A start-up sells small coating robots to paint and powder laboratories and needs its first stations in users' hands this year. It needs a tool-change station: a parking place beside the robot with three spray tools (a rotary bell for waterborne paint, an automatic air gun for solvent paint and a corona powder gun) and the coupler with which the arm takes and returns them. One arm can then run all three coatings without a technician.

Solvent vapour is present, so the station may have no electric motors or switches, and it needs earth points for itself and both guns. A cabinet behind it supplies air at 6 bar, paint, powder and high voltage. A precision machine shop builds the station with one fitter and cannot pay for moulds or dies.

| Need | Target or limit |
|---|---|
| Volume | 20 a year |
| Production cost | €15,000 each |
| Standing area | 900 × 450 mm; tools may overhang the front by 200 mm |
| Height, tools parked | 520 mm |
| Mass with tools | 25 kg |
| Tool change | 30 s |
| Coupler payload | 10 kg, kept if air fails |
| Arm's position error | 2 mm |
| Arm's wrist | 150 mm across; 25 mm centring recess, four M6 screws on a 61 mm circle, 5 mm dowel at 34.2 mm radius |
| Spare air lines through the coupler | at least 4 |
| Bell | 70,000 rpm with 200 ml/min of paint, wrist turning at 150°/s |
| Charging voltage, bell and powder gun | 100 kV; powder gun 120 µA |

---

**What crosses the coupler**

The first question is whether paint, powder and voltage pass through the coupler or stay with each tool. Passing them through would leave one set of hoses on the arm. But every change would then break a wet paint joint, and flushing it would eat into the 30 s. Powder needs a bore of about 10 mm, and 100 kV needs far more insulation than a wrist-sized plate can hold. So each tool keeps its own hoses in its own conduit, and the coupler only carries. For later tools I put six air spigots in each tool plate, with 2 mm bores and M5 side ports. They stay unused here.

The coupler must hold without electricity and without air. An electromagnet fails the first test and a plain air clamp the second. I choose a ball lock: a 40 mm piston pushes a hardened cam down, and the cam drives eight 8 mm balls out under a steel ring in the tool plate. A 40° ramp moves the balls quickly, and an 18° taper clamps them. At 6 bar the piston gives 1,257 mm² × 0.6 = 754 N and its spring 50 N more. Without friction that clamps with 804 / tan 18° = 2.5 kN; I count on 1.5 kN.

The bell is the worst tool. I estimate 4.4 kg at 0.29 m, so 12.5 N·m with the wrist level, and I allow three times that in motion, 38 N·m. The plate would tip about its flat, 35.5 mm from the axis, at 1,500 × 0.0355 = 53 N·m.

An 18° taper can be pushed back when the air goes. Between ramp and taper I therefore leave a cylindrical flat on which the balls push only sideways. The tool sags about 0.2 mm and stays on. To unlock, air acts on 876 mm², which gives 526 N against a spring that rises to 80 N.

**Parking within the arm's error**

The nose of the coupler has a 2.5 mm chamfer and the ring 1.5 mm, so they catch a plate 4 mm aside. The arm may use 2 mm of that, which leaves 2 mm for the docks. Each gun stands on an acetal foot in a PVC stand 27 mm high, which guides it over 24 mm with 0.1 mm of play a side. At the powder gun's plate, 208 mm above the base, that is at most 0.2 × 208 / 24 = 1.7 mm. Lead-ins of 1.5 mm on both foot and stand guide the return.

The tool plates stand beside the feet, and I estimate that the six spigot seals push down with 50 N. That would cock a foot in its stand, so a 10 mm post under each carrier takes the push. The bell lies in two open PVC cradles. Round seats let it roll and slide, so a 12 mm pin enters its clamp plate and fixes both.

The powder gun is 452 mm long. Rather than deepen the base, I let the gun overhang the front and keep the base at 800 × 400 mm. In 10 mm steel the base alone would weigh 25 kg, the whole allowance; in aluminium it is 8.6 kg. The cost aim decides how it is made: sheet used as rolled, laser cut, then chamfered and drilled, with no milling of its large faces. Turned feet lift it 15 mm, which clears the screw heads below.

**Turning a cup at 70,000 rpm**

A motor is excluded, so the bell has an air turbine. Ball bearings on a 24 mm shaft would run at 1.7 million mm·rpm and need oil, and oil in the exhaust air spoils paint. I use a bronze air bearing with two rows of eight orifices and 0.035 mm of play; bore and shaft are each held to ±0.003 mm. A ring magnet draws the wheel onto its thrust film. Journal, thrust face and cup taper are ground in one chucking.

The 48 mm cup has a rim speed of 176 m/s. Taken as a free ring, a titanium rim sees 4,510 × 176² = 140 MPa, about half its yield. Soft stainless steel would see 245 MPa, about its yield, and a hardened one would still hang more weight ahead of the bearing. Aluminium would be strong enough, but pigment scours it.

Paint at 200 ml/min is about 4 g/s and takes 0.004 × 176 × 0.024 = 0.017 N·m. With film and air drag I need about 0.03 N·m. One 2 × 2.5 mm jet passes 7 g/s at 5 bar and gives ideally 0.007 × (486 − 147) × 0.020 = 0.047 N·m; I count on 0.04. A second jet, of the opposite hand, brakes.

Behind the turbine an acetal manifold holds four bought cartridge valves for main, paint, flush and dump, so little paint stands between valve and cup.

**Keeping 100 kV from the arm**

The whole front of the bell is live. Its housing, clamp and post are acetal, and a printed PA12 spacer joins the post to the tool plate. The post leans back 42°, which carries the plate away from the live end: about 250 mm lies between the shroud and the plate's screws. The steel bolts between post and spacer bridge a little of it, which leaves just under 0.5 kV/mm. The post's waist is 31 mm, and the full 38 N·m would stress it to 13 MPa. Its three foot screws are glass-filled polyamide, because they sit close behind the shroud. Steel sleeves at both spacer flanges limit the bolt load on the plastic.

**The two guns**

The air gun has a turned and milled brass body. A 24 mm acetal piston opens the needle with (452 − 7) × 0.6 = 267 N, and a spring shuts it with 38 N. The piston's O-ring is FFKM, as the ketones in solvent paint swell FKM. Two lip seals stand between paint and pilot air, with a vented ring between them, so a leak drips out of the body before it reaches the air line. Three turns of an M8 × 1 knob set the 3 mm stroke.

The powder gun's barrel needs a bent duct, a cascade bore and a resistor bore in one insulating piece. Moulding is ruled out, and a drill cannot follow the bend, so the barrel is printed in PA12. Powder touches PTFE from the hose to the nozzle, and the liner in the bend can be renewed. At 120 µA the bought 80 MΩ resistor drops 9.6 kV, so a 100 kV cascade would leave only 90 kV at the electrode. I keep the resistor for the weaker spark and buy a cascade that gives 110 kV at 120 µA, and at most 125 kV without current. The resistor is rated for 125 kV and limits a discharge to 125 kV / 80 MΩ = 1.6 mA. The aluminium holder closes on four 3 mm rings, so its bolts do not crush the barrel; a rubber pad presses it into its seat.

**Hoses, assembly and service**

The bell's conduit has a 46 mm bore, 44% filled by its sixteen lines. The guns' conduits are 34 and 40 mm outside. All leave to the rear.

The fitter screws docks and rests to the base, then builds the coupler, the three tool plates and each tool on the bench. The tools are then lowered into their docks, and the two guns get their conduits there. All three plates are alike, as are both stands and both feet. For cleaning, the shaping-air ring passes over the cup, and the distributor unscrews with a pin spanner.

**Check against the brief**

Standing area: met, 800 × 400 mm with 151 mm of overhang; the hoses and their glands reach out behind it. Height: met, 461 mm over the bell's spigots. Mass: about 19 kg by estimate, to be weighed. Wrist: its screws, recess and dowel fit, and over 80 mm stays clear beside it at the air gun. Arm error: to be tested with the arm; on paper the lead-ins take it. Spare air lines: met, six. Earth points: three M6 screws are there, but the air gun sits on an anodised bar. Its seat there must be left bare, and the gun's resistance to earth measured. Motors and switches: met, none; air drives the lock, valves, needle and turbine.

Change time: to be tested. The lock takes 0.1 s each way (7 mm at 70 mm/s) and the arm the rest. Payload: 10 kg is met as a weight, but at three times gravity its centre must lie within 53 / 294 = 0.18 m of the mating face with the wrist level, and within about 0.14 m of the coupler's axis with the tool hanging, as its weight then also works against the clamp. A centre that is off in both ways must lie closer. Tool kept without air: to be tested under load; the flat holds it by its shape.

Bell speed under paint: to be tested. At 150°/s I estimate a gyroscopic moment of 0.9 N·m against 1.4 N·m that the bearing carries. Voltage: the insulation of both tools is to be tested, and the powder gun's insulation and spark at 125 kV. On paper the powder gun has 110 − 9.6 = 100.4 kV at 120 µA. The makers must still confirm that these ratings fit into 24 × 153 mm for the cascade and 4 × 142 mm for the resistor. The bell misses its 100 kV under current: its plug has a damping resistor too, and at 0.2 mA every 10 MΩ takes 2 kV of the cabinet's 100 kV. My connection notes have the cabinet add this drop as the current rises, which the buyer has yet to confirm, and the plug, now rated for 100 kV, must be bought for the sum.

Cost: not costed; suppliers' prices and the shop's hours must be added up before release. The printed barrel, the laser-cut base and the shared plates, stands and feet serve it. Volume: no part made for the station needs a mould or die, but those hours must also show that one fitter can build 20 a year, the first of them this year.

Weak spots remain. I estimate 4.0 GPa at each lock ball, close to what hardened steel bears. Before release this must be worked out with the tool's moment added, and the balls made larger if cam or ring would dent. The post's plastic screws are the weakest link under the bell. If they break, it falls, so their joint must pass a long load test above 38 N·m or get thicker screws. Steel bolts in the bell's plastic clamp are not earthed and could charge, which the ignition assessment must settle. Their spark could light solvent vapour, so every steel fixing from the clamp to the spacer's lower flange must give way to glass-filled polyamide, in sizes to be worked out and put to the same load test. Waterborne paint conducts, so my connection notes have the cabinet keep the bell's paint supply insulated from earth, and the flush and dump lines too, as their steel valves touch the same paint. All three and the bell's front then hold charge at 100 kV, and whether the hose walls bear that must be tested. The notes also have the cabinet earth the bell's cable and all three lines before the bell docks, and before anyone can reach them. The buyer has yet to confirm that the cabinet can do both. The guns' conduits hang on their lines alone, without a strain relief on the tool. A pull could tear off a solvent hose or an earth wire, so each gun's carrier needs a bracket that holds the conduit's gland. Both glands stand clear behind their carriers and at a slant, and the powder gun's has no shoulder to clamp against, so brackets, glands and hose paths have to be worked out together.

To the buyer: four changes are not in the model that follows, the bell's polyamide fixings, the brackets for the guns' glands, the bare seat under the air gun and the higher rating of the bell's plug. All four hold up the release. So do the costing with the shop's hours, the stress check of the lock balls, your word on the cabinet, the makers' word on the cascade and its resistor, the load test, the insulation and spark tests, the test of the coupler without air and the ignition assessment.

design.py (build123d, millimetres) builds the pieces and their assembly, and ends with product, the parts list, where each made piece names the folder of its shop programs. Its other words: bodies: what moves as one, the first standing still; joins: how the copies of a body hold; joints: a tree, each at 0 in the pose drawn; after: joints that move first; holds_by: the pair that keeps a setting, or hand, or load; loose: taken away before the rest moves; flexible: thin and springy; stops: copies that meet at the end of a range; followers: pushed along until they touch; springs: their two ends; cables: drawn only; order: each copy with the way it comes from, and how far; show: about six seconds of the product at work; stands: false if it is held, hung or bolted down; mounted: what a wall, door or bench holds; in_place: wound, tied or threaded where it sits; yearly: how many are made in a year; spec: the ratings, loads, sizes and flows of such a product; turn: leaves its place by turning; aside: pushed off its place meanwhile; drives: what moves each axis; tools: tool points with their payload; tolerances: datums, sizes and fits that matter, by piece. Part 1 of 4:

FILE: design.py
"""Tool-change station for a rotary bell, an automatic air gun and a corona powder gun."""

from dataclasses import dataclass, replace
from functools import cache
from math import acos, cos, degrees, radians, sin, sqrt, tan

from build123d import *


# A turned piece is its outside and its inside, each as rows (diameter, z) in rising z.
# A third number rounds that corner, or chamfers it if it is negative.

COARSE = {3: 0.5, 4: 0.7, 5: 0.8, 6: 1, 8: 1.25, 10: 1.5, 12: 1.75}
UP, DOWN, REAR, FRONT, RIGHT, LEFT = (0, 0, 1), (0, 0, -1), (0, 1, 0), (0, -1, 0), (1, 0, 0), (-1, 0, 0)
DRILL_POINT = 118
REAM_STOCK = 0.2


@dataclass
class Holes:
    """Like holes: spots are (mouth, direction); depth is that of the full diameter."""

    spots: list
    d: float
    depth: float
    through: bool = False
    flat: bool = False
    tap: float = 0  # depth of the thread, whose size is d
    fine: float = 0  # its pitch, if it isn't coarse
    ream: float = 0  # depth that is reamed to d
    bore: tuple = ()  # counterbore: diameter, depth
    sink: float = 0  # diameter of a 90 degree countersink

    @property
    def pitch(self):
        return self.fine or COARSE[self.d]

    @property
    def core(self):
        return round(self.d - (self.pitch if self.tap else REAM_STOCK if self.ream else 0), 2)


@dataclass
class Thread:
    """A thread on a turned piece's axis, between two z."""

    d: float
    pitch: float
    start: float
    end: float
    male: bool = True


def polar(radius, angle, z=0):
    return Vector(radius * cos(radians(angle)), radius * sin(radians(angle)), z)


def evenly(count, first=0):
    return [first + k * 360 / count for k in range(count)]


def ring(radius, angles, z, along):
    return [(polar(radius, a, z), Vector(along)) for a in angles]


def spokes(radius, angles, z):
    return [(polar(radius, a, z), polar(-1, a)) for a in angles]


def at(along, *points):
    return [(Vector(p), Vector(along)) for p in points]


DOWEL_D, DOWEL_SEAT, DOWEL_SLIP = 4, 5, 0.05  # ISO 2338 m6, pressed into an H7 hole in one piece and sliding in the other


def dowel_holes(along, *points, slip=DOWEL_SLIP):
    return Holes(at(along, *points), DOWEL_D + slip, DOWEL_SEAT + 1.5, ream=DOWEL_SEAT + 0.2)


# ---------------------------------------------------------------- Station
BASE_L, BASE_W, BASE_R, BASE_T = 800, 400, 2, 10  # thickness
BASE_CHAMFER, MOUTH_CHAMFER = 0.5, 0.3  # all round, above and below; and at the tapped holes that lie open underneath
FOOT_H = 15
DECK = FOOT_H + BASE_T
CORNERS = [(x, y) for x in (-367, 367) for y in (-165, 165)]
CORNER_HEAD, CORNER_SCREW_L, CORNER_HOLE_D = 22, 45, 13  # through the feet and 20 into M12 drop-in anchors in the floor
FOOT = [(40, 0, -1), (40, FOOT_H, -1)], [(CORNER_HOLE_D, 0), (CORNER_HOLE_D, FOOT_H)]

BELL_X, BELL_Z, BELL_TIP_Y, BELL_ROLL = -248, 155, -142, 3
SHROUD_D, BELL_GLAND_D = 101, 62
CRADLE_T, CRADLE_GRIP, CRADLE_LEAD = 20, 109, 2
FRONT_SEAT_PLAY, REAR_SEAT_PLAY = 0.3, 0.6  # over the turned shroud and the moulded gland
CRADLE_WASHER = 6.4, 11, 1.6  # ISO 7092
FRONT_CRADLE_Y, FRONT_CRADLE_W, FRONT_CRADLE_H, FRONT_CRADLE_PITCH = -72, 140, 130, 120
REAR_CRADLE_Y, REAR_CRADLE_W, REAR_CRADLE_H, REAR_CRADLE_PITCH = 167, 98, 138, 80


def cradle_holes(pitch, height):
    return Holes(at(DOWN, (-pitch / 2, 0, height), (pitch / 2, 0, height)), 6.6, height, through=True, bore=(11.5, height - CRADLE_GRIP))


FRONT_CRADLE_HOLES = cradle_holes(FRONT_CRADLE_PITCH, FRONT_CRADLE_H)
REAR_CRADLE_HOLES = cradle_holes(REAR_CRADLE_PITCH, REAR_CRADLE_H)

AIR_X, POWDER_X, STAND_Y = -21, 260, 13
STAND_W, STAND_L, STAND_H = 57, 100, 27
STAND_EAR_W, STAND_EAR_L, STAND_EAR_H, STAND_PITCH = 39, 146, 18, 122
DOCK_W, DOCK_L, DOCK_H, DOCK_R, DOCK_LEAD = 42, 80, 47, 6, 1.5
DOCK_PLAY, DOCK_PITCH, DOCK_GRIP = 0.1, 40, 19  # the foot goes right through its stand and rests on the base
STAND_HOLES = Holes(at(DOWN, *[(0, y * STAND_PITCH / 2, STAND_EAR_H) for y in (-1, 1)]), 5.5, STAND_EAR_H, through=True)
DOCK_HOLES = Holes(at(UP, *[(0, y * DOCK_PITCH / 2, 0) for y in (-1, 1)]), 5.5, DOCK_H, through=True, bore=(10.5, DOCK_H - DOCK_GRIP))

BASE_SINKS = Holes(at(DOWN, *CORNERS), CORNER_HOLE_D, BASE_T, through=True, sink=CORNER_HEAD)
BASE_CRADLE_TAPS = Holes(at(UP, *[(BELL_X + side * pitch / 2, y, -BASE_T) for y, pitch in ((FRONT_CRADLE_Y, FRONT_CRADLE_PITCH), (REAR_CRADLE_Y, REAR_CRADLE_PITCH)) for side in (-1, 1)]),
                         6, BASE_T, through=True, tap=BASE_T, sink=6 + 2 * MOUTH_CHAMFER)
BASE_STAND_TAPS = Holes(at(UP, *[(x, STAND_Y + side * STAND_PITCH / 2, -BASE_T) for x in (AIR_X, POWDER_X) for side in (-1, 1)]),
                        5, BASE_T, through=True, tap=BASE_T, sink=5 + 2 * MOUTH_CHAMFER)

# The bell's round cradles leave it free to roll and slide: a pin in its clamp plate fixes both
LOCATOR_D, LOCATOR_DROP, LOCATOR_Z = 12, 66, 185
LOCATOR_SPOT = BELL_X - LOCATOR_DROP * sin(radians(BELL_ROLL)), BELL_TIP_Y + LOCATOR_Z
LOCATOR = [(20, 0, -0.5), (20, 59, -0.5), (LOCATOR_D, 59), (LOCATOR_D, 66), (7, 69.5)], [(0, 0), (0, 69.5)]
LOCATOR_TAP = Holes(at(UP, (0, 0, 0)), 8, 20, tap=17.5)
# Each gun's tool plate stands beside its foot: a rest under the carrier takes the coupler's push
JAW_FLOOR, RISER_Y, REST_D = 12, 93, 10
POWDER_REST_SPOT, AIR_REST_SPOT = (POWDER_X, -66), (AIR_X, STAND_Y + RISER_Y)
POWDER_REST, AIR_REST = (([(REST_D, 0, -0.3), (REST_D, height, -0.5)], [(0, 0), (0, height)]) for height in (DOCK_H, DOCK_H + JAW_FLOOR))
REST_TAP = Holes(at(UP, (0, 0, 0)), 5, 14, tap=12)
BASE_LOCATOR_HOLE = Holes(at(UP, (*LOCATOR_SPOT, -BASE_T)), 9, BASE_T, through=True)
BASE_REST_HOLES = Holes(at(UP, (*POWDER_REST_SPOT, -BASE_T), (*AIR_REST_SPOT, -BASE_T)), 5.5, BASE_T, through=True)
LUG_T, LUG_L = 0.8, 20
BASE_EARTH_TAP = Holes(at(UP, (-262, 90, -BASE_T)), 6, BASE_T, through=True, tap=BASE_T)  # bare of paint
BASE_HOLES = BASE_SINKS, BASE_CRADLE_TAPS, BASE_STAND_TAPS, BASE_LOCATOR_HOLE, BASE_REST_HOLES, BASE_EARTH_TAP

# ---------------------------------------------------------------- Coupler: z = 0 is the mating face
COUPLER_D, COUPLER_FLAT = 76, 35.5
PORT_R, PORT_ANGLES = 30.5, (-24, 0, 24, 156, 180, 204)
MOUNT_ANGLES, PIN_ANGLES = evenly(4, 45), evenly(2, 90)
DOWEL_R, DOWEL_ANGLE, PLATE_DOWEL_D, PLATE_DOWEL_L = 34.2, 122, 5, 12
MODULE_SPOTS = (-8, -34.3), (8, -34.3)
PLATE_T, RING_D, RING_SEAT_D, RING_STEP = 18, 49, 52, -5
LOCK_BORE, SCALLOP_D, SCALLOP_R = 42, 9, 18.5
NOTCH_W, NOTCH_DEPTH, NOTCH_IN, NOTCH_X, NOTCH_ANGLE = 3, 4, 1.5, 10.5, 12

TOOL_PLATE = ([(COUPLER_D, -PLATE_T, -0.5), (COUPLER_D, 0, -0.8)],
              [(RING_SEAT_D, -PLATE_T, -0.5), (RING_SEAT_D, RING_STEP), (RING_D, RING_STEP), (RING_D, 0)])
PLATE_SPIGOT_SEATS = Holes(ring(PORT_R, PORT_ANGLES, 0, DOWN), 4, 12, ream=7)
PLATE_BUSH_SEATS = Holes(ring(PORT_R, PIN_ANGLES, 0, DOWN), 7, 11, ream=9)
PLATE_MOUNTS = Holes(ring(PORT_R, MOUNT_ANGLES, 0, DOWN), 5, PLATE_T, through=True, tap=PLATE_T)
PLATE_DOWEL = Holes(ring(DOWEL_R, [DOWEL_ANGLE], 0, DOWN), PLATE_DOWEL_D + DOWEL_SLIP, PLATE_T, through=True, ream=PLATE_T)
PLATE_MODULE_TAPS = Holes(at(DOWN, *MODULE_SPOTS), 3, 7, tap=5)
PLATE_SIDE_PORTS = Holes(spokes(COUPLER_D / 2, PORT_ANGLES, -11), 5, 7, tap=4.5)
TOOL_PLATE_HOLES = PLATE_SPIGOT_SEATS, PLATE_BUSH_SEATS, PLATE_MOUNTS, PLATE_DOWEL, PLATE_MODULE_TAPS, PLATE_SIDE_PORTS

# The cam drives the balls out on a steep ramp, carries them over a flat that keeps the tool if air fails, and clamps on a taper
BALL_D, BALL_Z, BALL_ANGLES, BALL_HOLE_D, BALL_LIP_D, BALL_LIP_R = 8, -8, evenly(8, 22.5), 8.2, 7.8, 20.15
CAM_LAND_D, CAM_FLAT_D, CAM_D, RAMP_FOOT, RAMP_ANGLE, TAPER_FOOT, TAPER_ANGLE = 25.6, 28.9, 30.2, -13.5, 40, -8.7, 18
LOCK_RESERVE = 0.7  # the stroke that the piston has left when a tool is tight
BALL_R = CAM_FLAT_D / 2 + BALL_D / 2 / cos(radians(TAPER_ANGLE)) + (BALL_Z - TAPER_FOOT) * tan(radians(TAPER_ANGLE))
BALL_TRAVEL = BALL_R - (CAM_LAND_D + BALL_D) / 2
BALL_DROP = (BALL_HOLE_D - BALL_D) / 2
BALL_SEAT_Z = BALL_R - LOCK_RESERVE * tan(radians(TAPER_ANGLE)) + BALL_Z - BALL_DROP + BALL_D / sqrt(2) - LOCK_BORE / 2

RING_PRESS_D, RING_PILOT_D = RING_SEAT_D + 0.05, 47
LOCKING_RING = ([(RING_PRESS_D, -PLATE_T), (RING_PRESS_D, RING_STEP, -0.5), (RING_D - 0.3, RING_STEP), (RING_D - 0.3, 0)],
                [(RING_PILOT_D, -PLATE_T), (RING_PILOT_D, BALL_SEAT_Z - (RING_PILOT_D - LOCK_BORE) / 2), (LOCK_BORE, BALL_SEAT_Z), (LOCK_BORE, 0, -1.5)])

# Each tool's adapter has a collar that centres it in the locking ring, and a dowel in the tool plate
ADAPTER_T, COLLAR_H, COLLAR_LEAD, PILOT_D, PRINTED_PILOT_D = 10, 2.5, 0.5, RING_PILOT_D - 0.04, RING_PILOT_D - 0.2
ADAPTER_DOWEL = Holes(ring(DOWEL_R, [DOWEL_ANGLE], -PLATE_T, DOWN), PLATE_DOWEL_D, PLATE_DOWEL_L / 2 + 1.5, ream=PLATE_DOWEL_L / 2 + 0.2)

SPIGOT_D, SPIGOT_SEAL_H = 4.03, 6.5
AIR_SPIGOT = [(SPIGOT_D, -6, -0.4), (SPIGOT_D, SPIGOT_SEAL_H), (5, SPIGOT_SEAL_H), (5, 8, -0.6)], [(2, -6), (2, 8)]
SEAL_FACE_SQUEEZE = 0.4  # on the floor of the master's socket, whose wall is clear of the seal: it pushes an unlocked tool off
SEAL_SQUEEZE = 0.8  # between the spigot's head and the plate
SPIGOT_SEAL = [(8.6, -SEAL_SQUEEZE), (8.6, 2), (6.6, SPIGOT_SEAL_H)], [(SPIGOT_D, -SEAL_SQUEEZE), (SPIGOT_D, SPIGOT_SEAL_H)]
PIN_BUSH = [(7.03, -8, -0.4), (7.03, 0)], [(5, -8), (5, 0, -0.4)]
PIN_PRESS_D, PIN_SLIP_D = 5.03, 4.94
LOCATING_PIN = [(3.5, -7), (PIN_SLIP_D, -4), (PIN_SLIP_D, 0), (PIN_PRESS_D, 0), (PIN_PRESS_D, 9, -0.5)], [(0, -7), (0, 9)]

MASTER_X, MASTER_Y, MASTER_TURN = -124.5, 17, -85
MASTER_H, BOSS_D, BOSS_H = 36, 25, 2
CYLINDER_D, CYLINDER_TOP, LOCK_STROKE, ROD_D = 40, 30, 7, 22
SPRING_POCKET_D, SPRING_SEAT, SPRING_TOP = 19, 7, 34  # the lock spring stands in a pocket in the piston and in one in the cylinder's roof
FLANGE_D, FLANGE_T, LOBE_D, FLANGE_BLEND, FLANGE_PLAY = 48, 6, 10, 3, 0.2
CAGE_SCREW_R, CAGE_SCREW_ANGLES = 26, (60, 120, 240, 300)
SENSOR_ANGLES, SENSOR_W, SENSOR_DEPTH, SENSOR_R, SENSOR_END_D = (78, 102), 3.5, 3, 24, 4.5
LOCK_PORT_ANGLE, UNLOCK_PORT_ANGLE, LOCK_PORT_Z, UNLOCK_PORT_Z = 192, -12, 28, 12
NOSE_D, NOSE_L, CAGE_TOP, CAGE_SPIGOT_D = LOCK_BORE - 0.3, 17, 11, CYLINDER_D - 0.06

MASTER_BODY = ([(COUPLER_D, 0, -0.8), (COUPLER_D, MASTER_H, -0.5), (BOSS_D, MASTER_H), (BOSS_D, MASTER_H + BOSS_H, -0.5)],
               [(FLANGE_D, 0), (FLANGE_D, FLANGE_T), (CYLINDER_D, FLANGE_T, -0.8), (CYLINDER_D, CYLINDER_TOP),
                (SPRING_POCKET_D, CYLINDER_TOP, -0.5), (SPRING_POCKET_D, SPRING_TOP), (0, SPRING_TOP), (0, MASTER_H + BOSS_H)])
MASTER_SCREW_HOLES = Holes(ring(CAGE_SCREW_R, CAGE_SCREW_ANGLES, MASTER_H, DOWN), 5.5, MASTER_H - FLANGE_T, through=True, bore=(9.5, 5.4))
MASTER_MOUNTS = Holes(ring(PORT_R, MOUNT_ANGLES, MASTER_H, DOWN), 6, 14, tap=11)
MASTER_TOP_PORTS = Holes(ring(PORT_R, PORT_ANGLES, MASTER_H, DOWN), 5, 11, tap=8, bore=(9, 1.2))
MASTER_DOWEL = Holes(ring(DOWEL_R, [DOWEL_ANGLE], MASTER_H, DOWN), 5, 9, ream=7)
MASTER_PIN_VENTS = Holes(ring(PORT_R, PIN_ANGLES, MASTER_H, DOWN), 5.2, 23, through=True)
MASTER_MODULE_TAPS = Holes(at(DOWN, *[(*spot, MASTER_H) for spot in MODULE_SPOTS]), 3, 7, tap=5)
MASTER_SOCKETS = Holes(ring(PORT_R, PORT_ANGLES, 0, UP), 3, 26, through=True, bore=(5.3, 8.5))
MASTER_SEAL_ROOMS = Holes(MASTER_SOCKETS.spots, 9.2, SPIGOT_SEAL_H - SEAL_FACE_SQUEEZE, flat=True)
MASTER_SENSOR_ENDS = Holes(ring(SENSOR_R, SENSOR_ANGLES, MASTER_H, DOWN), SENSOR_END_D, SENSOR_DEPTH, flat=True)
MASTER_PIN_SEATS = Holes(ring(PORT_R, PIN_ANGLES, 0, UP), 5, 13, through=True, ream=13)
MASTER_SIDE_PORTS = Holes(spokes(COUPLER_D / 2, PORT_ANGLES, 20), 5, 7, tap=4.5)
LOCK_PORT, UNLOCK_PORT = (Holes(spokes(COUPLER_D / 2, [angle], z), 5, 9, tap=6.5, bore=(9, 0.5))  # spot-faced for the elbow's gasket
                          for angle, z in ((LOCK_PORT_ANGLE, LOCK_PORT_Z), (UNLOCK_PORT_ANGLE, UNLOCK_PORT_Z)))
MASTER_AIR_WAYS = Holes(LOCK_PORT.spots + UNLOCK_PORT.spots, 2, 19, through=True)
MASTER_HOLES = (MASTER_SCREW_HOLES, MASTER_MOUNTS, MASTER_TOP_PORTS, MASTER_DOWEL, MASTER_PIN_VENTS, MASTER_MODULE_TAPS, MASTER_SOCKETS, MASTER_PIN_SEATS,
                MASTER_SEAL_ROOMS, MASTER_SENSOR_ENDS, MASTER_SIDE_PORTS, LOCK_PORT, UNLOCK_PORT, MASTER_AIR_WAYS)

SEAL_GROOVE_D, SEAL_GROOVE_W, CAGE_SEAL_Z, ROD_SEAL_Z, PISTON_SEAL_Z = 36.6, 2.6, 8.5, 7.8, 17  # for 2 mm cord
CAGE_BLANK_D, CAGE_BORE, CAGE_FLOOR = 2 * CAGE_SCREW_R + LOBE_D + 1, CAM_D + 0.4, 4.5


def groove(d, bottom, z, width, *corner):
    return [(d, z - width / 2, *corner), (bottom, z - width / 2), (bottom, z + width / 2), (d, z + width / 2, *corner)]


BALL_CAGE = ([(NOSE_D, -NOSE_L, -2.5), (NOSE_D, FLANGE_PLAY, 0.5), (CAGE_BLANK_D, FLANGE_PLAY), (CAGE_BLANK_D, FLANGE_T), (CAGE_SPIGOT_D, FLANGE_T),
              *groove(CAGE_SPIGOT_D, SEAL_GROOVE_D, CAGE_SEAL_Z, SEAL_GROOVE_W), (CAGE_SPIGOT_D, CAGE_TOP, -0.4)],
             [(CAGE_BORE, -NOSE_L, -0.5), (CAGE_BORE, CAGE_FLOOR), (ROD_D, CAGE_FLOOR), *groove(ROD_D, ROD_D + 3.4, ROD_SEAL_Z, SEAL_GROOVE_W), (ROD_D, CAGE_TOP, -0.5)])
CAGE_TAPS = Holes(ring(CAGE_SCREW_R, CAGE_SCREW_ANGLES, FLANGE_T, DOWN), 5, FLANGE_T - FLANGE_PLAY, through=True, tap=FLANGE_T - FLANGE_PLAY)
CAGE_BALL_MOUTHS = Holes(spokes(NOSE_D / 2, BALL_ANGLES, BALL_Z), BALL_LIP_D, 7, through=True, ream=7)

ROD_END, CAM_END, CAM_TOP = -8, -16, -3
PISTON_D, PISTON_ROD_D = CYLINDER_D - 0.1, ROD_D - 0.06
RIM_FRONT, RIM_BACK, HUB_D = 13, 21, 28
LOCK_PISTON = ([(PISTON_ROD_D, ROD_END, -0.8), (PISTON_ROD_D, CAGE_TOP), (HUB_D, CAGE_TOP), (HUB_D, RIM_FRONT), (PISTON_D, RIM_FRONT, -0.5),
                *groove(PISTON_D, SEAL_GROOVE_D, PISTON_SEAL_Z, SEAL_GROOVE_W), (PISTON_D, RIM_BACK, -0.5), (HUB_D, RIM_BACK), (HUB_D, CYLINDER_TOP - LOCK_STROKE)],
               [(0, ROD_END), (0, SPRING_SEAT), (SPRING_POCKET_D, SPRING_SEAT), (SPRING_POCKET_D, CYLINDER_TOP - LOCK_STROKE, -0.5)])
PISTON_TAP = Holes(at(UP, (0, 0, ROD_END)), 5, 12, tap=9.5)
LOCK_CAM = ([(CAM_LAND_D, CAM_END, -0.5), (CAM_LAND_D, RAMP_FOOT), (CAM_FLAT_D, RAMP_FOOT + (CAM_FLAT_D - CAM_LAND_D) / 2 / tan(radians(RAMP_ANGLE))), (CAM_FLAT_D, TAPER_FOOT),
             (CAM_D, TAPER_FOOT + (CAM_D - CAM_FLAT_D) / 2 / tan(radians(TAPER_ANGLE))), (CAM_D, CAM_TOP, -0.5)],
            [(11.2, CAM_END), (5.5, CAM_END + 2.85), (5.5, ROD_END), (ROD_D, ROD_END, 0.5), (ROD_D, CAM_TOP, -0.5)])
LOCK_SPRING = dict(wire=1.8, outer=18, active_coils=6, free_length=39, fitted_length=SPRING_TOP - SPRING_SEAT)  # 50 N locked and 80 N unlocked

# ---------------------------------------------------------------- Rotary bell: z runs back from the cup's edge, y is up
# Rotor and cup are each balanced to G1 in two planes; the dimples that this leaves are not drawn
CUP_D, CUP_SEAT, CUP_FLOOR, CUP_BORE, CUP_END, TAPER = 48, 11, 20.5, 7.5, 54, ((17, 30.5), (14.5, 40))
CUP_RIM, EDGE_BREAK = 0.6, 0.2  # the cup's rim and the shroud's edges are broken for the hand that cleans them
BELL_CUP = ([(CUP_D, 0, -EDGE_BREAK), (43, 12), (43, 15, 1), (22, 19, 2), (22, 29.5), (TAPER[0][0], 29.5), *TAPER, (10.6, 40), (10.6, 42), (12, 42), (12, CUP_END, -0.6)],
            [(CUP_D - 2 * CUP_RIM, 0, -EDGE_BREAK), (41.6, 9, 3), (20, CUP_SEAT), (16, CUP_SEAT), (16, 18), (15, 18), (15, CUP_FLOOR), (CUP_BORE, CUP_FLOOR), (CUP_BORE, CUP_END)])
CUP_THREADS = Thread(12, 1, 42, CUP_END), Thread(16, 1, CUP_SEAT, 18, False)
SPLASH_D, SPLASH_FACE = 8, 7
WEIR_D, WEIR_FRONT = 6.5, 14.5  # a weir behind the feed tube's tip turns the paint forward, to the ports
DISTRIBUTOR = ([(23, 4.5, -0.5), (23, 6.5), (19.5, 6.5), (19.5, CUP_SEAT), (14.6, CUP_SEAT), (14.6, 12.5), (16, 12.5), (16, 16.5, -0.5)],
               [(0, 4.5), (0, SPLASH_FACE), (SPLASH_D, SPLASH_FACE), (SPLASH_D, WEIR_FRONT), (WEIR_D, WEIR_FRONT), (WEIR_D, 16.5)])
DISTRIBUTOR_THREADS = (Thread(16, 1, 12.5, 16.5),)
DISTRIBUTOR_KEY = Holes(ring(7, evenly(2, 22.5), 4.5, UP), 2, 2)  # for a pin spanner
DISTRIBUTOR_PORTS = Holes(spokes(9.75, evenly(8), 8.7), 1.5, 6.4, through=True)

TURBINE_D, JOURNAL_D, BUSH_D, WHEEL_D = 70, 24, 38, 46
BEARING_FRONT, HOUSING_FACE, BUSH_FLANGE, THRUST_FACE, WHEEL_ROOM, TURBINE_SEAT = 34, 44, 79, 85, 92, 100
JOURNAL_PLAY, THRUST_FILM, JOURNAL_END, ROTOR_BORE, ROTOR_CORE_END = 0.035, 0.03, 83, 8, CUP_END + 5
JOURNAL_LIMIT = 0.003  # each way, on bore and journal: a wider film is too soft, and lets the rotor whirl at full speed
SHAFT_D, WHEEL_FRONT, WHEEL_BACK = JOURNAL_D - JOURNAL_PLAY, THRUST_FACE + THRUST_FILM, WHEEL_ROOM - 0.3
SOCKET_END = TAPER[1][1] + 1  # past the cup's taper, which is drawn in
SOCKET_END_D = TAPER[1][0] - (TAPER[0][0] - TAPER[1][0]) / (TAPER[1][1] - TAPER[0][1])
TURBINE_ROTOR = ([(SHAFT_D, TAPER[0][1], -0.5), (SHAFT_D, JOURNAL_END), (23, JOURNAL_END), (23, WHEEL_FRONT), (WHEEL_D, WHEEL_FRONT), (WHEEL_D, WHEEL_BACK)],
                 [TAPER[0], (SOCKET_END_D, SOCKET_END), (12, SOCKET_END), (12, CUP_END + 2), (11, CUP_END + 2), (11, ROTOR_CORE_END), (ROTOR_BORE, ROTOR_CORE_END), (ROTOR_BORE, WHEEL_BACK)])
ROTOR_THREADS = (Thread(12, 1, SOCKET_END, CUP_END + 2, False),)
ROTOR_FLATS, ROTOR_FLATS_END = 21, BEARING_FRONT - 0.5  # for the spanner that holds it while the cup is turned
BUCKETS, BUCKET_W, BUCKET_R, BUCKET_SLANT, BUCKET_DEPTH = 12, 4.5, 19.8, 50, 4
TURBINE_R, TURBINE_SCREW_ANGLES = 30, evenly(3, 90)
DRIVE_ANGLE, BEARING_ANGLE, BRAKE_ANGLE, CONTACT_ANGLE = 243, 270, 297, 60  # it turns so that the cup's thread tightens
TURBINE_AIR_ANGLES = DRIVE_ANGLE, BEARING_ANGLE, BRAKE_ANGLE
EXHAUST_R, EXHAUST_ANGLES, FIBRE_R, FIBRE_ANGLE = 20, (30, 150), 14.3, 270
ROTOR_MARKS = Holes(ring(FIBRE_R, evenly(2), WHEEL_BACK, DOWN), 3, 1)
ROTOR_VENTS = Holes(ring(12.3, evenly(2, 90), WHEEL_BACK, DOWN), 1.5, WHEEL_BACK - WHEEL_FRONT, through=True)  # let the spent air out between journal and thrust face

BUSH_PRESS_D, GALLERY_D = BUSH_D + 0.03, 31
AIR_BEARING = ([(BUSH_PRESS_D, BEARING_FRONT, -0.5), *groove(BUSH_PRESS_D, GALLERY_D, 58.5, 37), (BUSH_PRESS_D, BUSH_FLANGE), (TURBINE_D, BUSH_FLANGE), (TURBINE_D, THRUST_FACE)],
               [(JOURNAL_D, BEARING_FRONT, -0.3), (JOURNAL_D, THRUST_FACE, -0.5)])


def stack_holes(z, depth):
    """The three screws and the bearing air, through one layer of the turbine."""
    return Holes(ring(TURBINE_R, [*TURBINE_SCREW_ANGLES, BEARING_ANGLE], z, DOWN), 4.5, depth, through=True)


JOURNAL_ORIFICES = Holes(spokes(GALLERY_D / 2, evenly(8), 43) + spokes(GALLERY_D / 2, evenly(8, 22.5), 74), 0.6, 3.7, through=True)
THRUST_ORIFICES = Holes(ring(16.5, evenly(6), THRUST_FACE, DOWN), 1.5, 8.5, through=True)
# A ring magnet, potted flush in the thrust face, draws the wheel onto its film with 65 N.
MAGNET_D, MAGNET_BORE, MAGNET_T, MAGNET_PLAY, MAGNET_SINK = 45, 38, 2, 0.2, 0.2
MAGNET_FLOOR = THRUST_FACE - MAGNET_SINK - MAGNET_T
AIR_BEARING_HOLES = stack_holes(THRUST_FACE, THRUST_FACE - BUSH_FLANGE), THRUST_ORIFICES, JOURNAL_ORIFICES

RING_THREAD = 52
BEARING_HOUSING = ([(RING_THREAD, BEARING_FRONT, -1), (RING_THREAD, 41), (RING_THREAD - 2.4, 41), (RING_THREAD - 2.4, HOUSING_FACE), (TURBINE_D, HOUSING_FACE), (TURBINE_D, BUSH_FLANGE)],
                   [(BUSH_D, BEARING_FRONT), (BUSH_D, BUSH_FLANGE, -0.8)])
BEARING_HOUSING_THREADS = (Thread(RING_THREAD, 1.5, BEARING_FRONT, 41),)
TURBINE_SCREW_HOLES = Holes(ring(TURBINE_R, TURBINE_SCREW_ANGLES, HOUSING_FACE, UP), 4.5, BUSH_FLANGE - HOUSING_FACE, through=True, bore=(7.5, 4.5))
CHANNEL_W, CHANNEL_DEPTH = 4.5, 8

NOZZLE_RING = [(TURBINE_D, THRUST_FACE), (TURBINE_D, WHEEL_ROOM)], [(WHEEL_D + 2, THRUST_FACE), (WHEEL_D + 2, WHEEL_ROOM)]
NOZZLE_RING_HOLES = (stack_holes(WHEEL_ROOM, WHEEL_ROOM - THRUST_FACE),)
JET_W, JET_L, JET_DEPTH, JET_AIM_R = 2, 13, 2.5, 20
REAR_PLATE = [(TURBINE_D, WHEEL_ROOM), (TURBINE_D, TURBINE_SEAT, -0.5)], [(6.1, WHEEL_ROOM), (6.1, TURBINE_SEAT)]  # its bore pilots the feed tube
REAR_PLATE_T = TURBINE_SEAT - WHEEL_ROOM
REAR_PLATE_AIR = Holes(ring(TURBINE_R, TURBINE_AIR_ANGLES, TURBINE_SEAT, DOWN), 4, REAR_PLATE_T, through=True, bore=(8, 1.2))
REAR_PLATE_HOLES = (REAR_PLATE_AIR, Holes(ring(TURBINE_R, TURBINE_SCREW_ANGLES, TURBINE_SEAT, DOWN) + ring(FIBRE_R, [FIBRE_ANGLE], TURBINE_SEAT, DOWN), 4.5, REAR_PLATE_T, through=True),
                    Holes(ring(EXHAUST_R, EXHAUST_ANGLES, TURBINE_SEAT, DOWN), 9, REAR_PLATE_T, through=True))

SHROUD_FRONT, SHROUD_MOUTH, BAND_FRONT, BAND_BACK, BAND_D, SHELL_THREAD = 15, 60, 82, 101, 103, 96
SHROUD_LIP, SHROUD_KNEE, SHROUD_THREAD_END, MOUTH_SEAL_Z, BAND_SEAL_Z = 21, 58, 78.5, 18, 81
SHAPING_BORE = CUP_D + 1  # the ring comes off over the cup
SHAPING_RING = ([(SHROUD_MOUTH - 0.1, SHROUD_FRONT, -0.3), *groove(SHROUD_MOUTH - 0.1, 57.6, MOUTH_SEAL_Z, 2), (SHROUD_MOUTH - 0.1, SHROUD_LIP),
                 (52.4, SHROUD_LIP), (52.4, 29), (57, 29), (57, HOUSING_FACE, -0.5)],
                [(SHAPING_BORE, SHROUD_FRONT, -0.3), (SHAPING_BORE, 30), (RING_THREAD - 1.6, 30), (RING_THREAD - 1.6, 32), (RING_THREAD, 32), (RING_THREAD, HOUSING_FACE)])
SHAPING_RING_THREADS = (Thread(RING_THREAD, 1.5, 32, HOUSING_FACE, False),)
SHAPING_JETS = Holes(ring(27, evenly(24), SHROUD_FRONT, UP), 1, 6, through=True)
RIM_GROOVE_D, RIM_GROOVE_Z, RIM_GROOVE_W = 100, 79, 1
SHROUD = ([(64, SHROUD_FRONT, 1), (SHROUD_D, 54, 16), *groove(SHROUD_D, RIM_GROOVE_D, RIM_GROOVE_Z, RIM_GROOVE_W, -EDGE_BREAK), (SHROUD_D, BAND_FRONT, -0.4)],
          [(SHROUD_MOUTH, SHROUD_FRONT, -EDGE_BREAK), (SHROUD_MOUTH, SHROUD_LIP), (94.4, SHROUD_KNEE), (94.4, 66), (SHELL_THREAD, 66), (SHELL_THREAD, SHROUD_THREAD_END),
           (SHELL_THREAD + 0.1, SHROUD_THREAD_END), (SHELL_THREAD + 0.1, BAND_FRONT, -0.5)])
SHROUD_THREADS = (Thread(SHELL_THREAD, 1.5, 66, SHROUD_THREAD_END, False),)

MANIFOLD_FRONT, MANIFOLD_BACK, MANIFOLD_D = 68, 150, 92
MANIFOLD = ([(SHELL_THREAD, MANIFOLD_FRONT, -1), (SHELL_THREAD, 80), (93.6, 80), (93.6, BAND_FRONT), (BAND_D, BAND_FRONT), (BAND_D, BAND_BACK), (93.6, BAND_BACK), (93.6, 104),
             (SHELL_THREAD, 104), (SHELL_THREAD, 115, -1), (MANIFOLD_D, 115), (MANIFOLD_D, MANIFOLD_BACK, -0.5)],
            [(TURBINE_D + 0.3, MANIFOLD_FRONT, -0.8), (TURBINE_D + 0.3, TURBINE_SEAT), (0, TURBINE_SEAT), (0, MANIFOLD_BACK)])
MANIFOLD_THREADS = Thread(SHELL_THREAD, 1.5, MANIFOLD_FRONT, 80), Thread(SHELL_THREAD, 1.5, 104, 115)
VALVE_R, VALVE_ANGLES, VALVE_DEPTH, VALVE_LIFT, MAIN_VALVE_SINK = 21, TURBINE_SCREW_ANGLES, 20, 2, 12
HOSE_R, SHAPING_MOUTH_R, SHAPING_ANGLES = 38, 39.5, (12, 168)
VALVE_GALLERY, MAIN_GALLERY = 134, 122
MANIFOLD_WEB = MANIFOLD_BACK - TURBINE_SEAT


def rear_ports(radius, angles):
    return ring(radius, angles, MANIFOLD_BACK, DOWN)


VALVE_THREAD, VALVE_THREAD_L, VALVE_NOSE_D, VALVE_SEAL_Z = 14, 7, 12, -12  # the cartridge's cavity
MAIN_VALVE_SEAT = Holes(rear_ports(0, [0]), VALVE_THREAD, MAIN_VALVE_SINK + VALVE_THREAD_L + 2.2, tap=MAIN_VALVE_SINK + VALVE_THREAD_L + 0.5, fine=1, bore=(17, MAIN_VALVE_SINK))
VALVE_SEATS = Holes(rear_ports(VALVE_R, VALVE_ANGLES), VALVE_THREAD, VALVE_THREAD_L + 2.2, tap=VALVE_THREAD_L + 0.5, fine=1)
MAIN_VALVE_BORE, VALVE_BORES = (Holes(seat.spots, VALVE_NOSE_D, sink + VALVE_DEPTH, flat=True, ream=sink + VALVE_DEPTH - 2) for seat, sink in ((MAIN_VALVE_SEAT, MAIN_VALVE_SINK), (VALVE_SEATS, 0)))
VALVE_THROATS = Holes(rear_ports(VALVE_R, VALVE_ANGLES), 3, MANIFOLD_BACK - MAIN_GALLERY)
HOSE_PORTS = Holes(rear_ports(TURBINE_R, TURBINE_AIR_ANGLES) + rear_ports(HOSE_R, [*SHAPING_ANGLES, *VALVE_ANGLES]), 8, 12, flat=True, tap=10, fine=1)
TURBINE_AIR_WAYS = Holes(rear_ports(TURBINE_R, TURBINE_AIR_ANGLES), 5, MANIFOLD_WEB, through=True)
SHAPING_AIR_WAYS = Holes(rear_ports(HOSE_R, SHAPING_ANGLES), 5, MANIFOLD_WEB - 2)
PAINT_WAYS = Holes(rear_ports(HOSE_R, VALVE_ANGLES), 4, MANIFOLD_BACK - VALVE_GALLERY)
EXHAUST_PORTS = Holes(rear_ports(EXHAUST_R, EXHAUST_ANGLES), 12, 12, tap=9.5, fine=1)
EXHAUST_WAYS = Holes(EXHAUST_PORTS.spots, 9, MANIFOLD_WEB, through=True)
CONTACT_PORT = Holes(rear_ports(TURBINE_R, [CONTACT_ANGLE]), 10, MANIFOLD_WEB, through=True, tap=9.5, fine=1)
FIBRE_PORT = Holes(rear_ports(FIBRE_R, [FIBRE_ANGLE]), 6, MANIFOLD_WEB, through=True, tap=9.5)
FEED_TUBE_PORT = Holes(at(UP, (0, 0, TURBINE_SEAT)), 6, 15.5, flat=True, tap=13.6, bore=(8.4, 2))  # an O-ring in its mouth, under the turbine, seals on the tube's shank
MAIN_THROAT = Holes(FEED_TUBE_PORT.spots, 3, 19, through=True)
TURBINE_TAPS = Holes(ring(TURBINE_R, TURBINE_SCREW_ANGLES, TURBINE_SEAT, UP), 4, 12.5, tap=10)
SHAPING_AIR_MOUTHS = Holes(ring(SHAPING_MOUTH_R, SHAPING_ANGLES, MANIFOLD_FRONT, UP), 4, 38)
MAIN_CROSS_WAYS = Holes(spokes(MANIFOLD_D / 2, VALVE_ANGLES, MAIN_GALLERY), 5, 41, through=True, tap=22.5)  # plugged nearly down to the valve's throat, so no paint stands in them
VALVE_CROSS_WAYS = Holes(spokes(MANIFOLD_D / 2, VALVE_ANGLES, VALVE_GALLERY), 3, 20, through=True, tap=8)
MANIFOLD_HOLES = (MAIN_VALVE_SEAT, VALVE_SEATS, MAIN_VALVE_BORE, VALVE_BORES, VALVE_THROATS, HOSE_PORTS, TURBINE_AIR_WAYS, SHAPING_AIR_WAYS, PAINT_WAYS, EXHAUST_PORTS, EXHAUST_WAYS, CONTACT_PORT, FIBRE_PORT,
                  FEED_TUBE_PORT, MAIN_THROAT, TURBINE_TAPS, SHAPING_AIR_MOUTHS, MAIN_CROSS_WAYS, VALVE_CROSS_WAYS)
FEED_D, FEED_BORE, FEED_NECK, FEED_FLATS, FEED_FLATS_END = 6, 2, 24, 5, 30
FEED_SEAL_Z, FEED_THREAD_START, FEED_THREAD_END, FEED_END = (TURBINE_SEAT + z for z in (1, 3.5, 12, FEED_TUBE_PORT.depth))
FEED_TUBE = [(4.6, 13), (4.6, 22), (FEED_D, FEED_NECK), (FEED_D, FEED_THREAD_END), (4.6, FEED_THREAD_END + 0.7), (4.6, FEED_END)], [(FEED_BORE, 13), (FEED_BORE, FEED_END)]
FEED_TUBE_THREADS = (Thread(FEED_D, 1, FEED_THREAD_START, FEED_THREAD_END),)

BODY_D, WAIST_D, CLAMP_FRONT, CLAMP_T, BELL_L, BELL_GLAND_THREAD = 110, 104, 165, 40, 296, 50
# The clamp lies in a groove between two shoulders, on a flat that keeps the bell from rolling
SEAT_D, SEAT_END, SEAT_FLAT, FLAT_PLAY = 101, CLAMP_FRONT + CLAMP_T + 0.2, 49, 0.1
BELL_HOUSING = ([(BODY_D, BAND_BACK, -1), (BODY_D, CLAMP_FRONT), (SEAT_D, CLAMP_FRONT), (SEAT_D, SEAT_END), (WAIST_D, SEAT_END), (WAIST_D, 259, 48), (BELL_GLAND_D, 286, 8), (BELL_GLAND_D, BELL_L, -0.5)],
                [(SHELL_THREAD, BAND_BACK), (SHELL_THREAD, 117), (94.4, 117), (94.4, 122), (93, 123), (93, 152), (90, 155), (90, 256, 36), (48.4, 280), (48.4, 283), (BELL_GLAND_THREAD, 283), (BELL_GLAND_THREAD, BELL_L)])
BELL_HOUSING_THREADS = Thread(SHELL_THREAD, 1.5, BAND_BACK, 117, False), Thread(BELL_GLAND_THREAD, 1.5, 283, BELL_L, False)

# The clamp begins 19 behind the live shroud, so it is an insulator like the housing and the post.
CLAMP_W, CLAMP_TOP, CLAMP_BOTTOM, CLAMP_GAP, CLAMP_PLATE_T, CLAMP_PLATE_L = 124, 71, -60, 3, 8, 95
CLAMP_BOLTS = [(x, CLAMP_FRONT + CLAMP_T / 2 + z) for x in (-56.5, 56.5) for z in (-10, 10)]
WINDOW_W, WINDOW_L, WINDOW_R, WINDOW_RIM = 112, 44, 8, 5


def clamp_holes(top, bottom):
    return Holes(at(FRONT, *[(x, top, z) for x, z in CLAMP_BOLTS]), 6.6, top - bottom, through=True)


CLAMP_TOP_HOLES = clamp_holes(CLAMP_TOP, CLAMP_GAP / 2)
CLAMP_BOTTOM_HOLES = clamp_holes(-CLAMP_GAP / 2, CLAMP_BOTTOM)
CLAMP_PLATE_HOLES = clamp_holes(CLAMP_BOTTOM, CLAMP_BOTTOM - CLAMP_PLATE_T)
CLAMP_PLATE_EYE = Holes(at(FRONT, (0, CLAMP_BOTTOM, LOCATOR_Z)), LOCATOR_D + 0.4, CLAMP_PLATE_T, through=True)
SADDLE_W, SADDLE_TOP, SADDLE_CROWN, SADDLE_PLAY = 52, 97, 50, 0.3
POST_LEAN, POST_FOOT, POST_L, POST_FLANGE_D, POST_FLANGE_T = 42, Vector(0, 83, 142), 129, 77, 18
POST_PLANE = Plane(POST_FOOT, x_dir=RIGHT, z_dir=(0, cos(radians(POST_LEAN)), sin(radians(POST_LEAN))))
SEAT_BACK = POST_PLANE.to_local_coords(Vector(0, CLAMP_TOP, CLAMP_FRONT)).Y
# The post stands in the saddle on a spigot and a dowel, and is held by three plastic screws from below
SADDLE_GRIP, SADDLE_REACH, POST_SCREW_R, POST_SCREW_ANGLES, POST_SCREW_L = 10, 50, 14, (18, 162, 270), 30
POST_SPIGOT_D, POST_SPIGOT_L, POST_DOWEL_SPOT = 14, 6, (0, 15, 0)
SADDLE_HOLES = Holes(at(POST_PLANE.z_dir, *[POST_PLANE.from_local_coords(polar(POST_SCREW_R, a, -SADDLE_REACH)) for a in POST_SCREW_ANGLES]),
                     9, SADDLE_REACH, through=True, bore=(14, SADDLE_REACH - SADDLE_GRIP))
SADDLE_PILOT = Holes(at(-POST_PLANE.z_dir, POST_FOOT), POST_SPIGOT_D, POST_SPIGOT_L + 1.5, flat=True, ream=POST_SPIGOT_L + 0.5)
SADDLE_DOWEL = dowel_holes(-POST_PLANE.z_dir, POST_PLANE.from_local_coords(POST_DOWEL_SPOT), slip=0)
POST_NECK = 27
POST = ([(POST_SPIGOT_D - 0.04, -POST_SPIGOT_L, -0.5), (POST_SPIGOT_D - 0.04, 0), (44, 0, -0.5), (44, POST_NECK, 6), (31, 39, 6), (31, POST_L - POST_FLANGE_T, 3),
         (POST_FLANGE_D, POST_L - POST_FLANGE_T, 2), (POST_FLANGE_D, POST_L, -0.5)], [(0, -POST_SPIGOT_L), (0, POST_L)])
POST_TAPS = Holes(ring(POST_SCREW_R, POST_SCREW_ANGLES, 0, UP), 8, 24, tap=22)
POST_DOWEL = dowel_holes(UP, POST_DOWEL_SPOT)
POST_BOLT_R, POST_BOLT_ANGLES, SPACER_FLANGE_T, SPACER_NECK_D = 30.5, evenly(4, 75), 10, 43
# Steel sleeves take the bolts' preload off the plastic; those of the flange also dowel the spacer to the post
FLANGE_SLEEVE, PLATE_SLEEVE = (6.2, 8, 26), (5.3, 7, ADAPTER_T)  # bore, outside, length
SLEEVE_NIP = 0.3  # the plastic stands so far proud of its sleeves, and is clamped before the washers seat on them
SPACER_TOP_T = PLATE_SLEEVE[2] + SLEEVE_NIP
WASHER_SINK, WASHER_SINK_D, SLEEVE_PLAY = POST_FLANGE_T + SPACER_FLANGE_T - FLANGE_SLEEVE[2] - SLEEVE_NIP, 13, 0.1
POST_BOLT_HOLES = Holes(ring(POST_BOLT_R, POST_BOLT_ANGLES, POST_L, DOWN), FLANGE_SLEEVE[1], POST_FLANGE_T, through=True, ream=POST_FLANGE_T)
BELL_PLATE_PLANE = Plane((0, 297, 238), x_dir=LEFT, z_dir=REAR)
PLATE_SCREW_HOLES = Holes(ring(PORT_R, MOUNT_ANGLES, -PLATE_T - ADAPTER_T, UP), 5.5, ADAPTER_T, through=True)
SPACER_LOW = Plane(Location(BELL_PLATE_PLANE).inverse() * Location(POST_PLANE.offset(POST_L)))  # the post's flange, seen from the tool plate
SPACER_PLATE_HOLES = Holes(ring(PORT_R, MOUNT_ANGLES, -PLATE_T - SPACER_TOP_T, UP), PLATE_SLEEVE[1] + SLEEVE_PLAY, SPACER_TOP_T, through=True)
SPACER_BOLT_HOLES = Holes(at(-SPACER_LOW.z_dir, *[SPACER_LOW.from_local_coords(polar(POST_BOLT_R, a, SPACER_FLANGE_T)) for a in POST_BOLT_ANGLES]),
                          FLANGE_SLEEVE[1] + SLEEVE_PLAY, SPACER_FLANGE_T, through=True, bore=(WASHER_SINK_D, WASHER_SINK))

# ---------------------------------------------------------------- Air gun: z runs back from the horns, y is up
AIR_TIP, AIR_YAW = Vector(2, -131, 115), 3
GUN_FACE, GUN_BLOCK, GUN_CYLINDER, GUN_BACK, GUN_BORE, NEEDLE_LIFT = 15.5, 37, 55, 80, 24, 3
GUN_D, GUN_W, GUN_TOP, GUN_BOTTOM, PACKING_SEAT, GUN_FLOOR = 42, 40, 16, -17, 43, 56
CAP_PILOT_D, CAP_END = 18, GUN_FACE + 1  # centres the air cap on the nozzle
GUN_BODY = ([(CAP_PILOT_D, GUN_FACE), (CAP_PILOT_D, 18), (26, 18, -0.5), (26, 22.5), (24.6, 22.5), (24.6, 24.5), (28, 24.5), (GUN_D, GUN_BLOCK), (GUN_D, GUN_CYLINDER, -0.5), (31, GUN_CYLINDER), (31, GUN_BACK)],
            [(0, GUN_FACE), (0, GUN_FLOOR), (GUN_BORE, GUN_FLOOR), (GUN_BORE, 70), (26, 72), (26, 74), (27, 74), (27, GUN_BACK)])
GUN_BODY_THREADS = Thread(26, 1, 18, 22.5), Thread(27, 1, 74, GUN_BACK, False)
NOZZLE_PORT = Holes(at(UP, (0, 0, GUN_FACE)), 8, 13, tap=11, fine=0.75)
PAINT_ROOM = Holes(NOZZLE_PORT.spots, 5, 25.5)
# Two spring-loaded lip seals, one for the paint and one for the pilot air; the lantern ring between them leads a leak to the weep hole.
PACKING_D, PACKING_L, LANTERN_L, PACKING_END = 7, 2.4, 2.6, 50.5

LANTERN_FRONT, LANTERN_MIDDLE, LANTERN_BACK = (PACKING_SEAT + PACKING_L + share * LANTERN_L for share in (0, 0.5, 1))
PACKING_PORT = Holes(at(DOWN, (0, 0, GUN_FLOOR)), 10, GUN_FLOOR - PACKING_END, flat=True, tap=4, fine=1)
PACKING_BORE = Holes(PACKING_PORT.spots, PACKING_D, GUN_FLOOR - PACKING_SEAT + 0.6, flat=True, ream=GUN_FLOOR - PACKING_SEAT)
WEEP_HOLE = Holes(spokes(GUN_W / 2, [0], LANTERN_MIDDLE), 2, (GUN_W - PACKING_D) / 2 + 0.3, through=True)
NEEDLE_WAY = Holes(PACKING_PORT.spots, 3.2, 16, through=True)
AIR_PORT_X, AIR_PORT_Z, PAINT_PORT_Z, PILOT_PORT_Z, PILOT_ANGLE = 9, 46, 39.5, 50, 225
GUN_AIR_PORTS = Holes(at(FRONT, (AIR_PORT_X, GUN_TOP, AIR_PORT_Z), (-AIR_PORT_X, GUN_TOP, AIR_PORT_Z)), 5, 11.5, tap=6)
GUN_TOP_TAP = Holes(at(FRONT, (0, GUN_TOP, 49.5)), 4, 7, tap=5)
GUN_MOUNTS = Holes(at(REAR, (5, GUN_BOTTOM, 40), (5, GUN_BOTTOM, 52)), 5, 9, tap=7)
GUN_DOWELS = dowel_holes(REAR, (0, GUN_BOTTOM, 35), (0, GUN_BOTTOM, 46))
GUN_PAINT_PORT = Holes(spokes(GUN_W / 2, [180], PAINT_PORT_Z), 5, 7.5, tap=5.5)
GUN_PAINT_WAY = Holes(GUN_PAINT_PORT.spots, 3, 19, through=True)
GUN_PILOT_PORT = Holes(spokes(GUN_D / 2, [PILOT_ANGLE], PILOT_PORT_Z), 5, 12.5, tap=7, bore=(9.5, 0.8))
GUN_PILOT_WAY = Holes(ring(9.5, [PILOT_ANGLE], GUN_FLOOR, DOWN), 2, 5, through=True)
FAN_AIR_WAY = Holes(at(UP, (8.8, 5.5, 18)), 2.5, 27, through=True)
ATOMISING_AIR_WAY = Holes([(Vector(-6, 3.8, GUN_FACE), Vector(-3, 1.7, 30).normalized())], 2.5, 30, through=True)
GUN_BODY_HOLES = (NOZZLE_PORT, PAINT_ROOM, PACKING_PORT, NEEDLE_WAY, GUN_AIR_PORTS, GUN_TOP_TAP, GUN_MOUNTS, GUN_PAINT_PORT, GUN_PAINT_WAY, GUN_PILOT_PORT, GUN_PILOT_WAY,
                  FAN_AIR_WAY, ATOMISING_AIR_WAY, PACKING_BORE, WEEP_HOLE, GUN_DOWELS)
LABEL_W, LABEL_Z, LABEL_L, LABEL_DEPTH = 9, 38, 13, 1

CAP_FACE, CAP_FLANGE, HORN_W, ORIFICE_D, NEEDLE_D = 9, 13, 6, 1.2, 3
CAP_D, CAP_MOUTH, CAP_CONE_D, CAP_ROOM_D = 23, 3.2, 13, 16
AIR_CAP = ([(21, 0), (CAP_D, 3), (CAP_D, CAP_FLANGE), (24.7, CAP_FLANGE), (24.7, CAP_END)],
           [(15, 0), (11, CAP_FACE), (CAP_MOUTH, CAP_FACE), (CAP_MOUTH, 10), (CAP_CONE_D, CAP_FLANGE), (CAP_ROOM_D, CAP_FLANGE), (CAP_ROOM_D, GUN_FACE),
            (CAP_PILOT_D + 0.05, GUN_FACE), (CAP_PILOT_D + 0.05, CAP_END)])
HORN_JET_SLANT = 25
HORN_WAYS = Holes(ring(10.1, evenly(2, 90), CAP_END, DOWN), 1.5, 11.2)
HORN_JETS = Holes([(polar(6.2, a, 4.2), polar(cos(radians(HORN_JET_SLANT)), a, sin(radians(HORN_JET_SLANT)))) for a in evenly(2, 90)], 1, 4.2, through=True)
GRIP_D, GRIP_FRONT, GRIP_BACK = 29.5, 14, 24
FLUTES, FLUTE_D, FLUTE_DEPTH = 24, 3, 0.4
CAP_RING = [(26.5, 11.5), (GRIP_D, GRIP_FRONT), (GRIP_D, GRIP_BACK, -0.3)], [(23.2, 11.5), (23.2, CAP_FLANGE), (25, CAP_FLANGE), (25, 16.5), (26, 16.5), (26, GRIP_BACK)]
CAP_RING_THREADS = (Thread(26, 1, 16.5, GRIP_BACK, False),)
COLLAR_D, COLLAR_FRONT, NOZZLE_BORE, NOZZLE_SEAT, NOZZLE_END = 10, 13.3, 4.5, 14.5, 25
PAINT_NOZZLE = ([(2.4, CAP_FACE - 0.5), (2.4, 10.6), (8, COLLAR_FRONT), (COLLAR_D, COLLAR_FRONT), (COLLAR_D, GUN_FACE), (6.9, GUN_FACE), (6.9, 17), (8, 17), (8, NOZZLE_END, -0.5)],
                [(ORIFICE_D, CAP_FACE - 0.5), (ORIFICE_D, NOZZLE_SEAT - 1), (NOZZLE_BORE, NOZZLE_SEAT), (NOZZLE_BORE, NOZZLE_END)])
PAINT_NOZZLE_THREADS = (Thread(8, 0.75, 17, NOZZLE_END),)
NOZZLE_FLATS, FLATS_END = 8, GUN_FACE - 0.6
NEEDLE_CONE, NEEDLE_END, PISTON_FRONT, PISTON_BACK, PISTON_STEM, GUN_SEAL_Z = 18, 66, 59, 66, 76, 62.5
NEEDLE = [(0.6, 12), (NEEDLE_D, NEEDLE_CONE), (NEEDLE_D, NEEDLE_END, -0.3)], [(0, 12), (0, NEEDLE_END)]
NEEDLE_THREADS = (Thread(NEEDLE_D, 0.5, PISTON_FRONT, NEEDLE_END),)
NEEDLE_PISTON = ([(GUN_BORE - 0.2, PISTON_FRONT, -0.5), *groove(GUN_BORE - 0.2, 21.5, GUN_SEAL_Z, 2), (GUN_BORE - 0.2, PISTON_BACK), (10, PISTON_BACK), (10, PISTON_STEM, -0.5)],
                 [(0, PISTON_FRONT), (0, PISTON_STEM)])
NEEDLE_PISTON_TAP = Holes(at(UP, (0, 0, PISTON_FRONT)), NEEDLE_D, 10, tap=8)
GLAND_BORE, GLAND_THREAD, GLAND_END = 3.2, PACKING_END + 2, 57
LANTERN_RING = ([(PACKING_D - 0.05, LANTERN_FRONT), *groove(PACKING_D - 0.05, 5.8, LANTERN_MIDDLE, 1.4), (PACKING_D - 0.05, LANTERN_BACK)], [(GLAND_BORE, LANTERN_FRONT), (GLAND_BORE, LANTERN_BACK)])
LANTERN_PORTS = Holes(spokes(2.9, evenly(2), LANTERN_MIDDLE), 1, 1.5, through=True)
PACKING_SCREW = ([(8.6, PACKING_END), (8.6, GLAND_THREAD), (PACKING_PORT.d, GLAND_THREAD, -0.5), (PACKING_PORT.d, GLAND_END, -0.6)],
                 [(GLAND_BORE, PACKING_END), (GLAND_BORE, GLAND_END)])  # it seats on the body and needs no setting
PACKING_SCREW_THREADS = (Thread(PACKING_PORT.d, PACKING_PORT.pitch, GLAND_THREAD, GLAND_END),)
SLOT_W, SLOT_DEPTH = 1.5, 1.5
CAP_SEAT_D, CAP_SEAT, CAP_SHOULDER, CAP_BACK = 15, 82, 84, 88
REAR_CAP = ([(27, 75.5, -0.5), (27, 78.5), (25.6, 78.5), (25.6, GUN_BACK), (32, GUN_BACK), (32, CAP_SHOULDER, -0.5), (18, CAP_SHOULDER), (18, CAP_BACK, -0.5)],
            [(CAP_SEAT_D, 75.5), (CAP_SEAT_D, CAP_SEAT), (0, CAP_SEAT), (0, CAP_BACK)])
REAR_CAP_THREADS = (Thread(27, 1, 75.5, 78.5),)
STROKE_TAP = Holes(at(DOWN, (0, 0, CAP_BACK)), 8, CAP_BACK - CAP_SEAT, through=True, tap=CAP_BACK - CAP_SEAT, fine=1)
CAP_VENT = Holes(ring(10.5, [270], CAP_SHOULDER, DOWN), 1.5, 8.5, through=True)
KNOB_D, KNOB_THREAD_END, KNOB_FRONT, GUN_L = 26, 94, 95.5, 108
STROKE_KNOB = ([(8, PISTON_STEM + NEEDLE_LIFT, -0.5), (8, KNOB_THREAD_END), (6.6, KNOB_THREAD_END), (6.6, KNOB_FRONT), (KNOB_D, KNOB_FRONT, -0.5), (KNOB_D, GUN_L, -1)],
               [(0, PISTON_STEM + NEEDLE_LIFT), (0, GUN_L)])
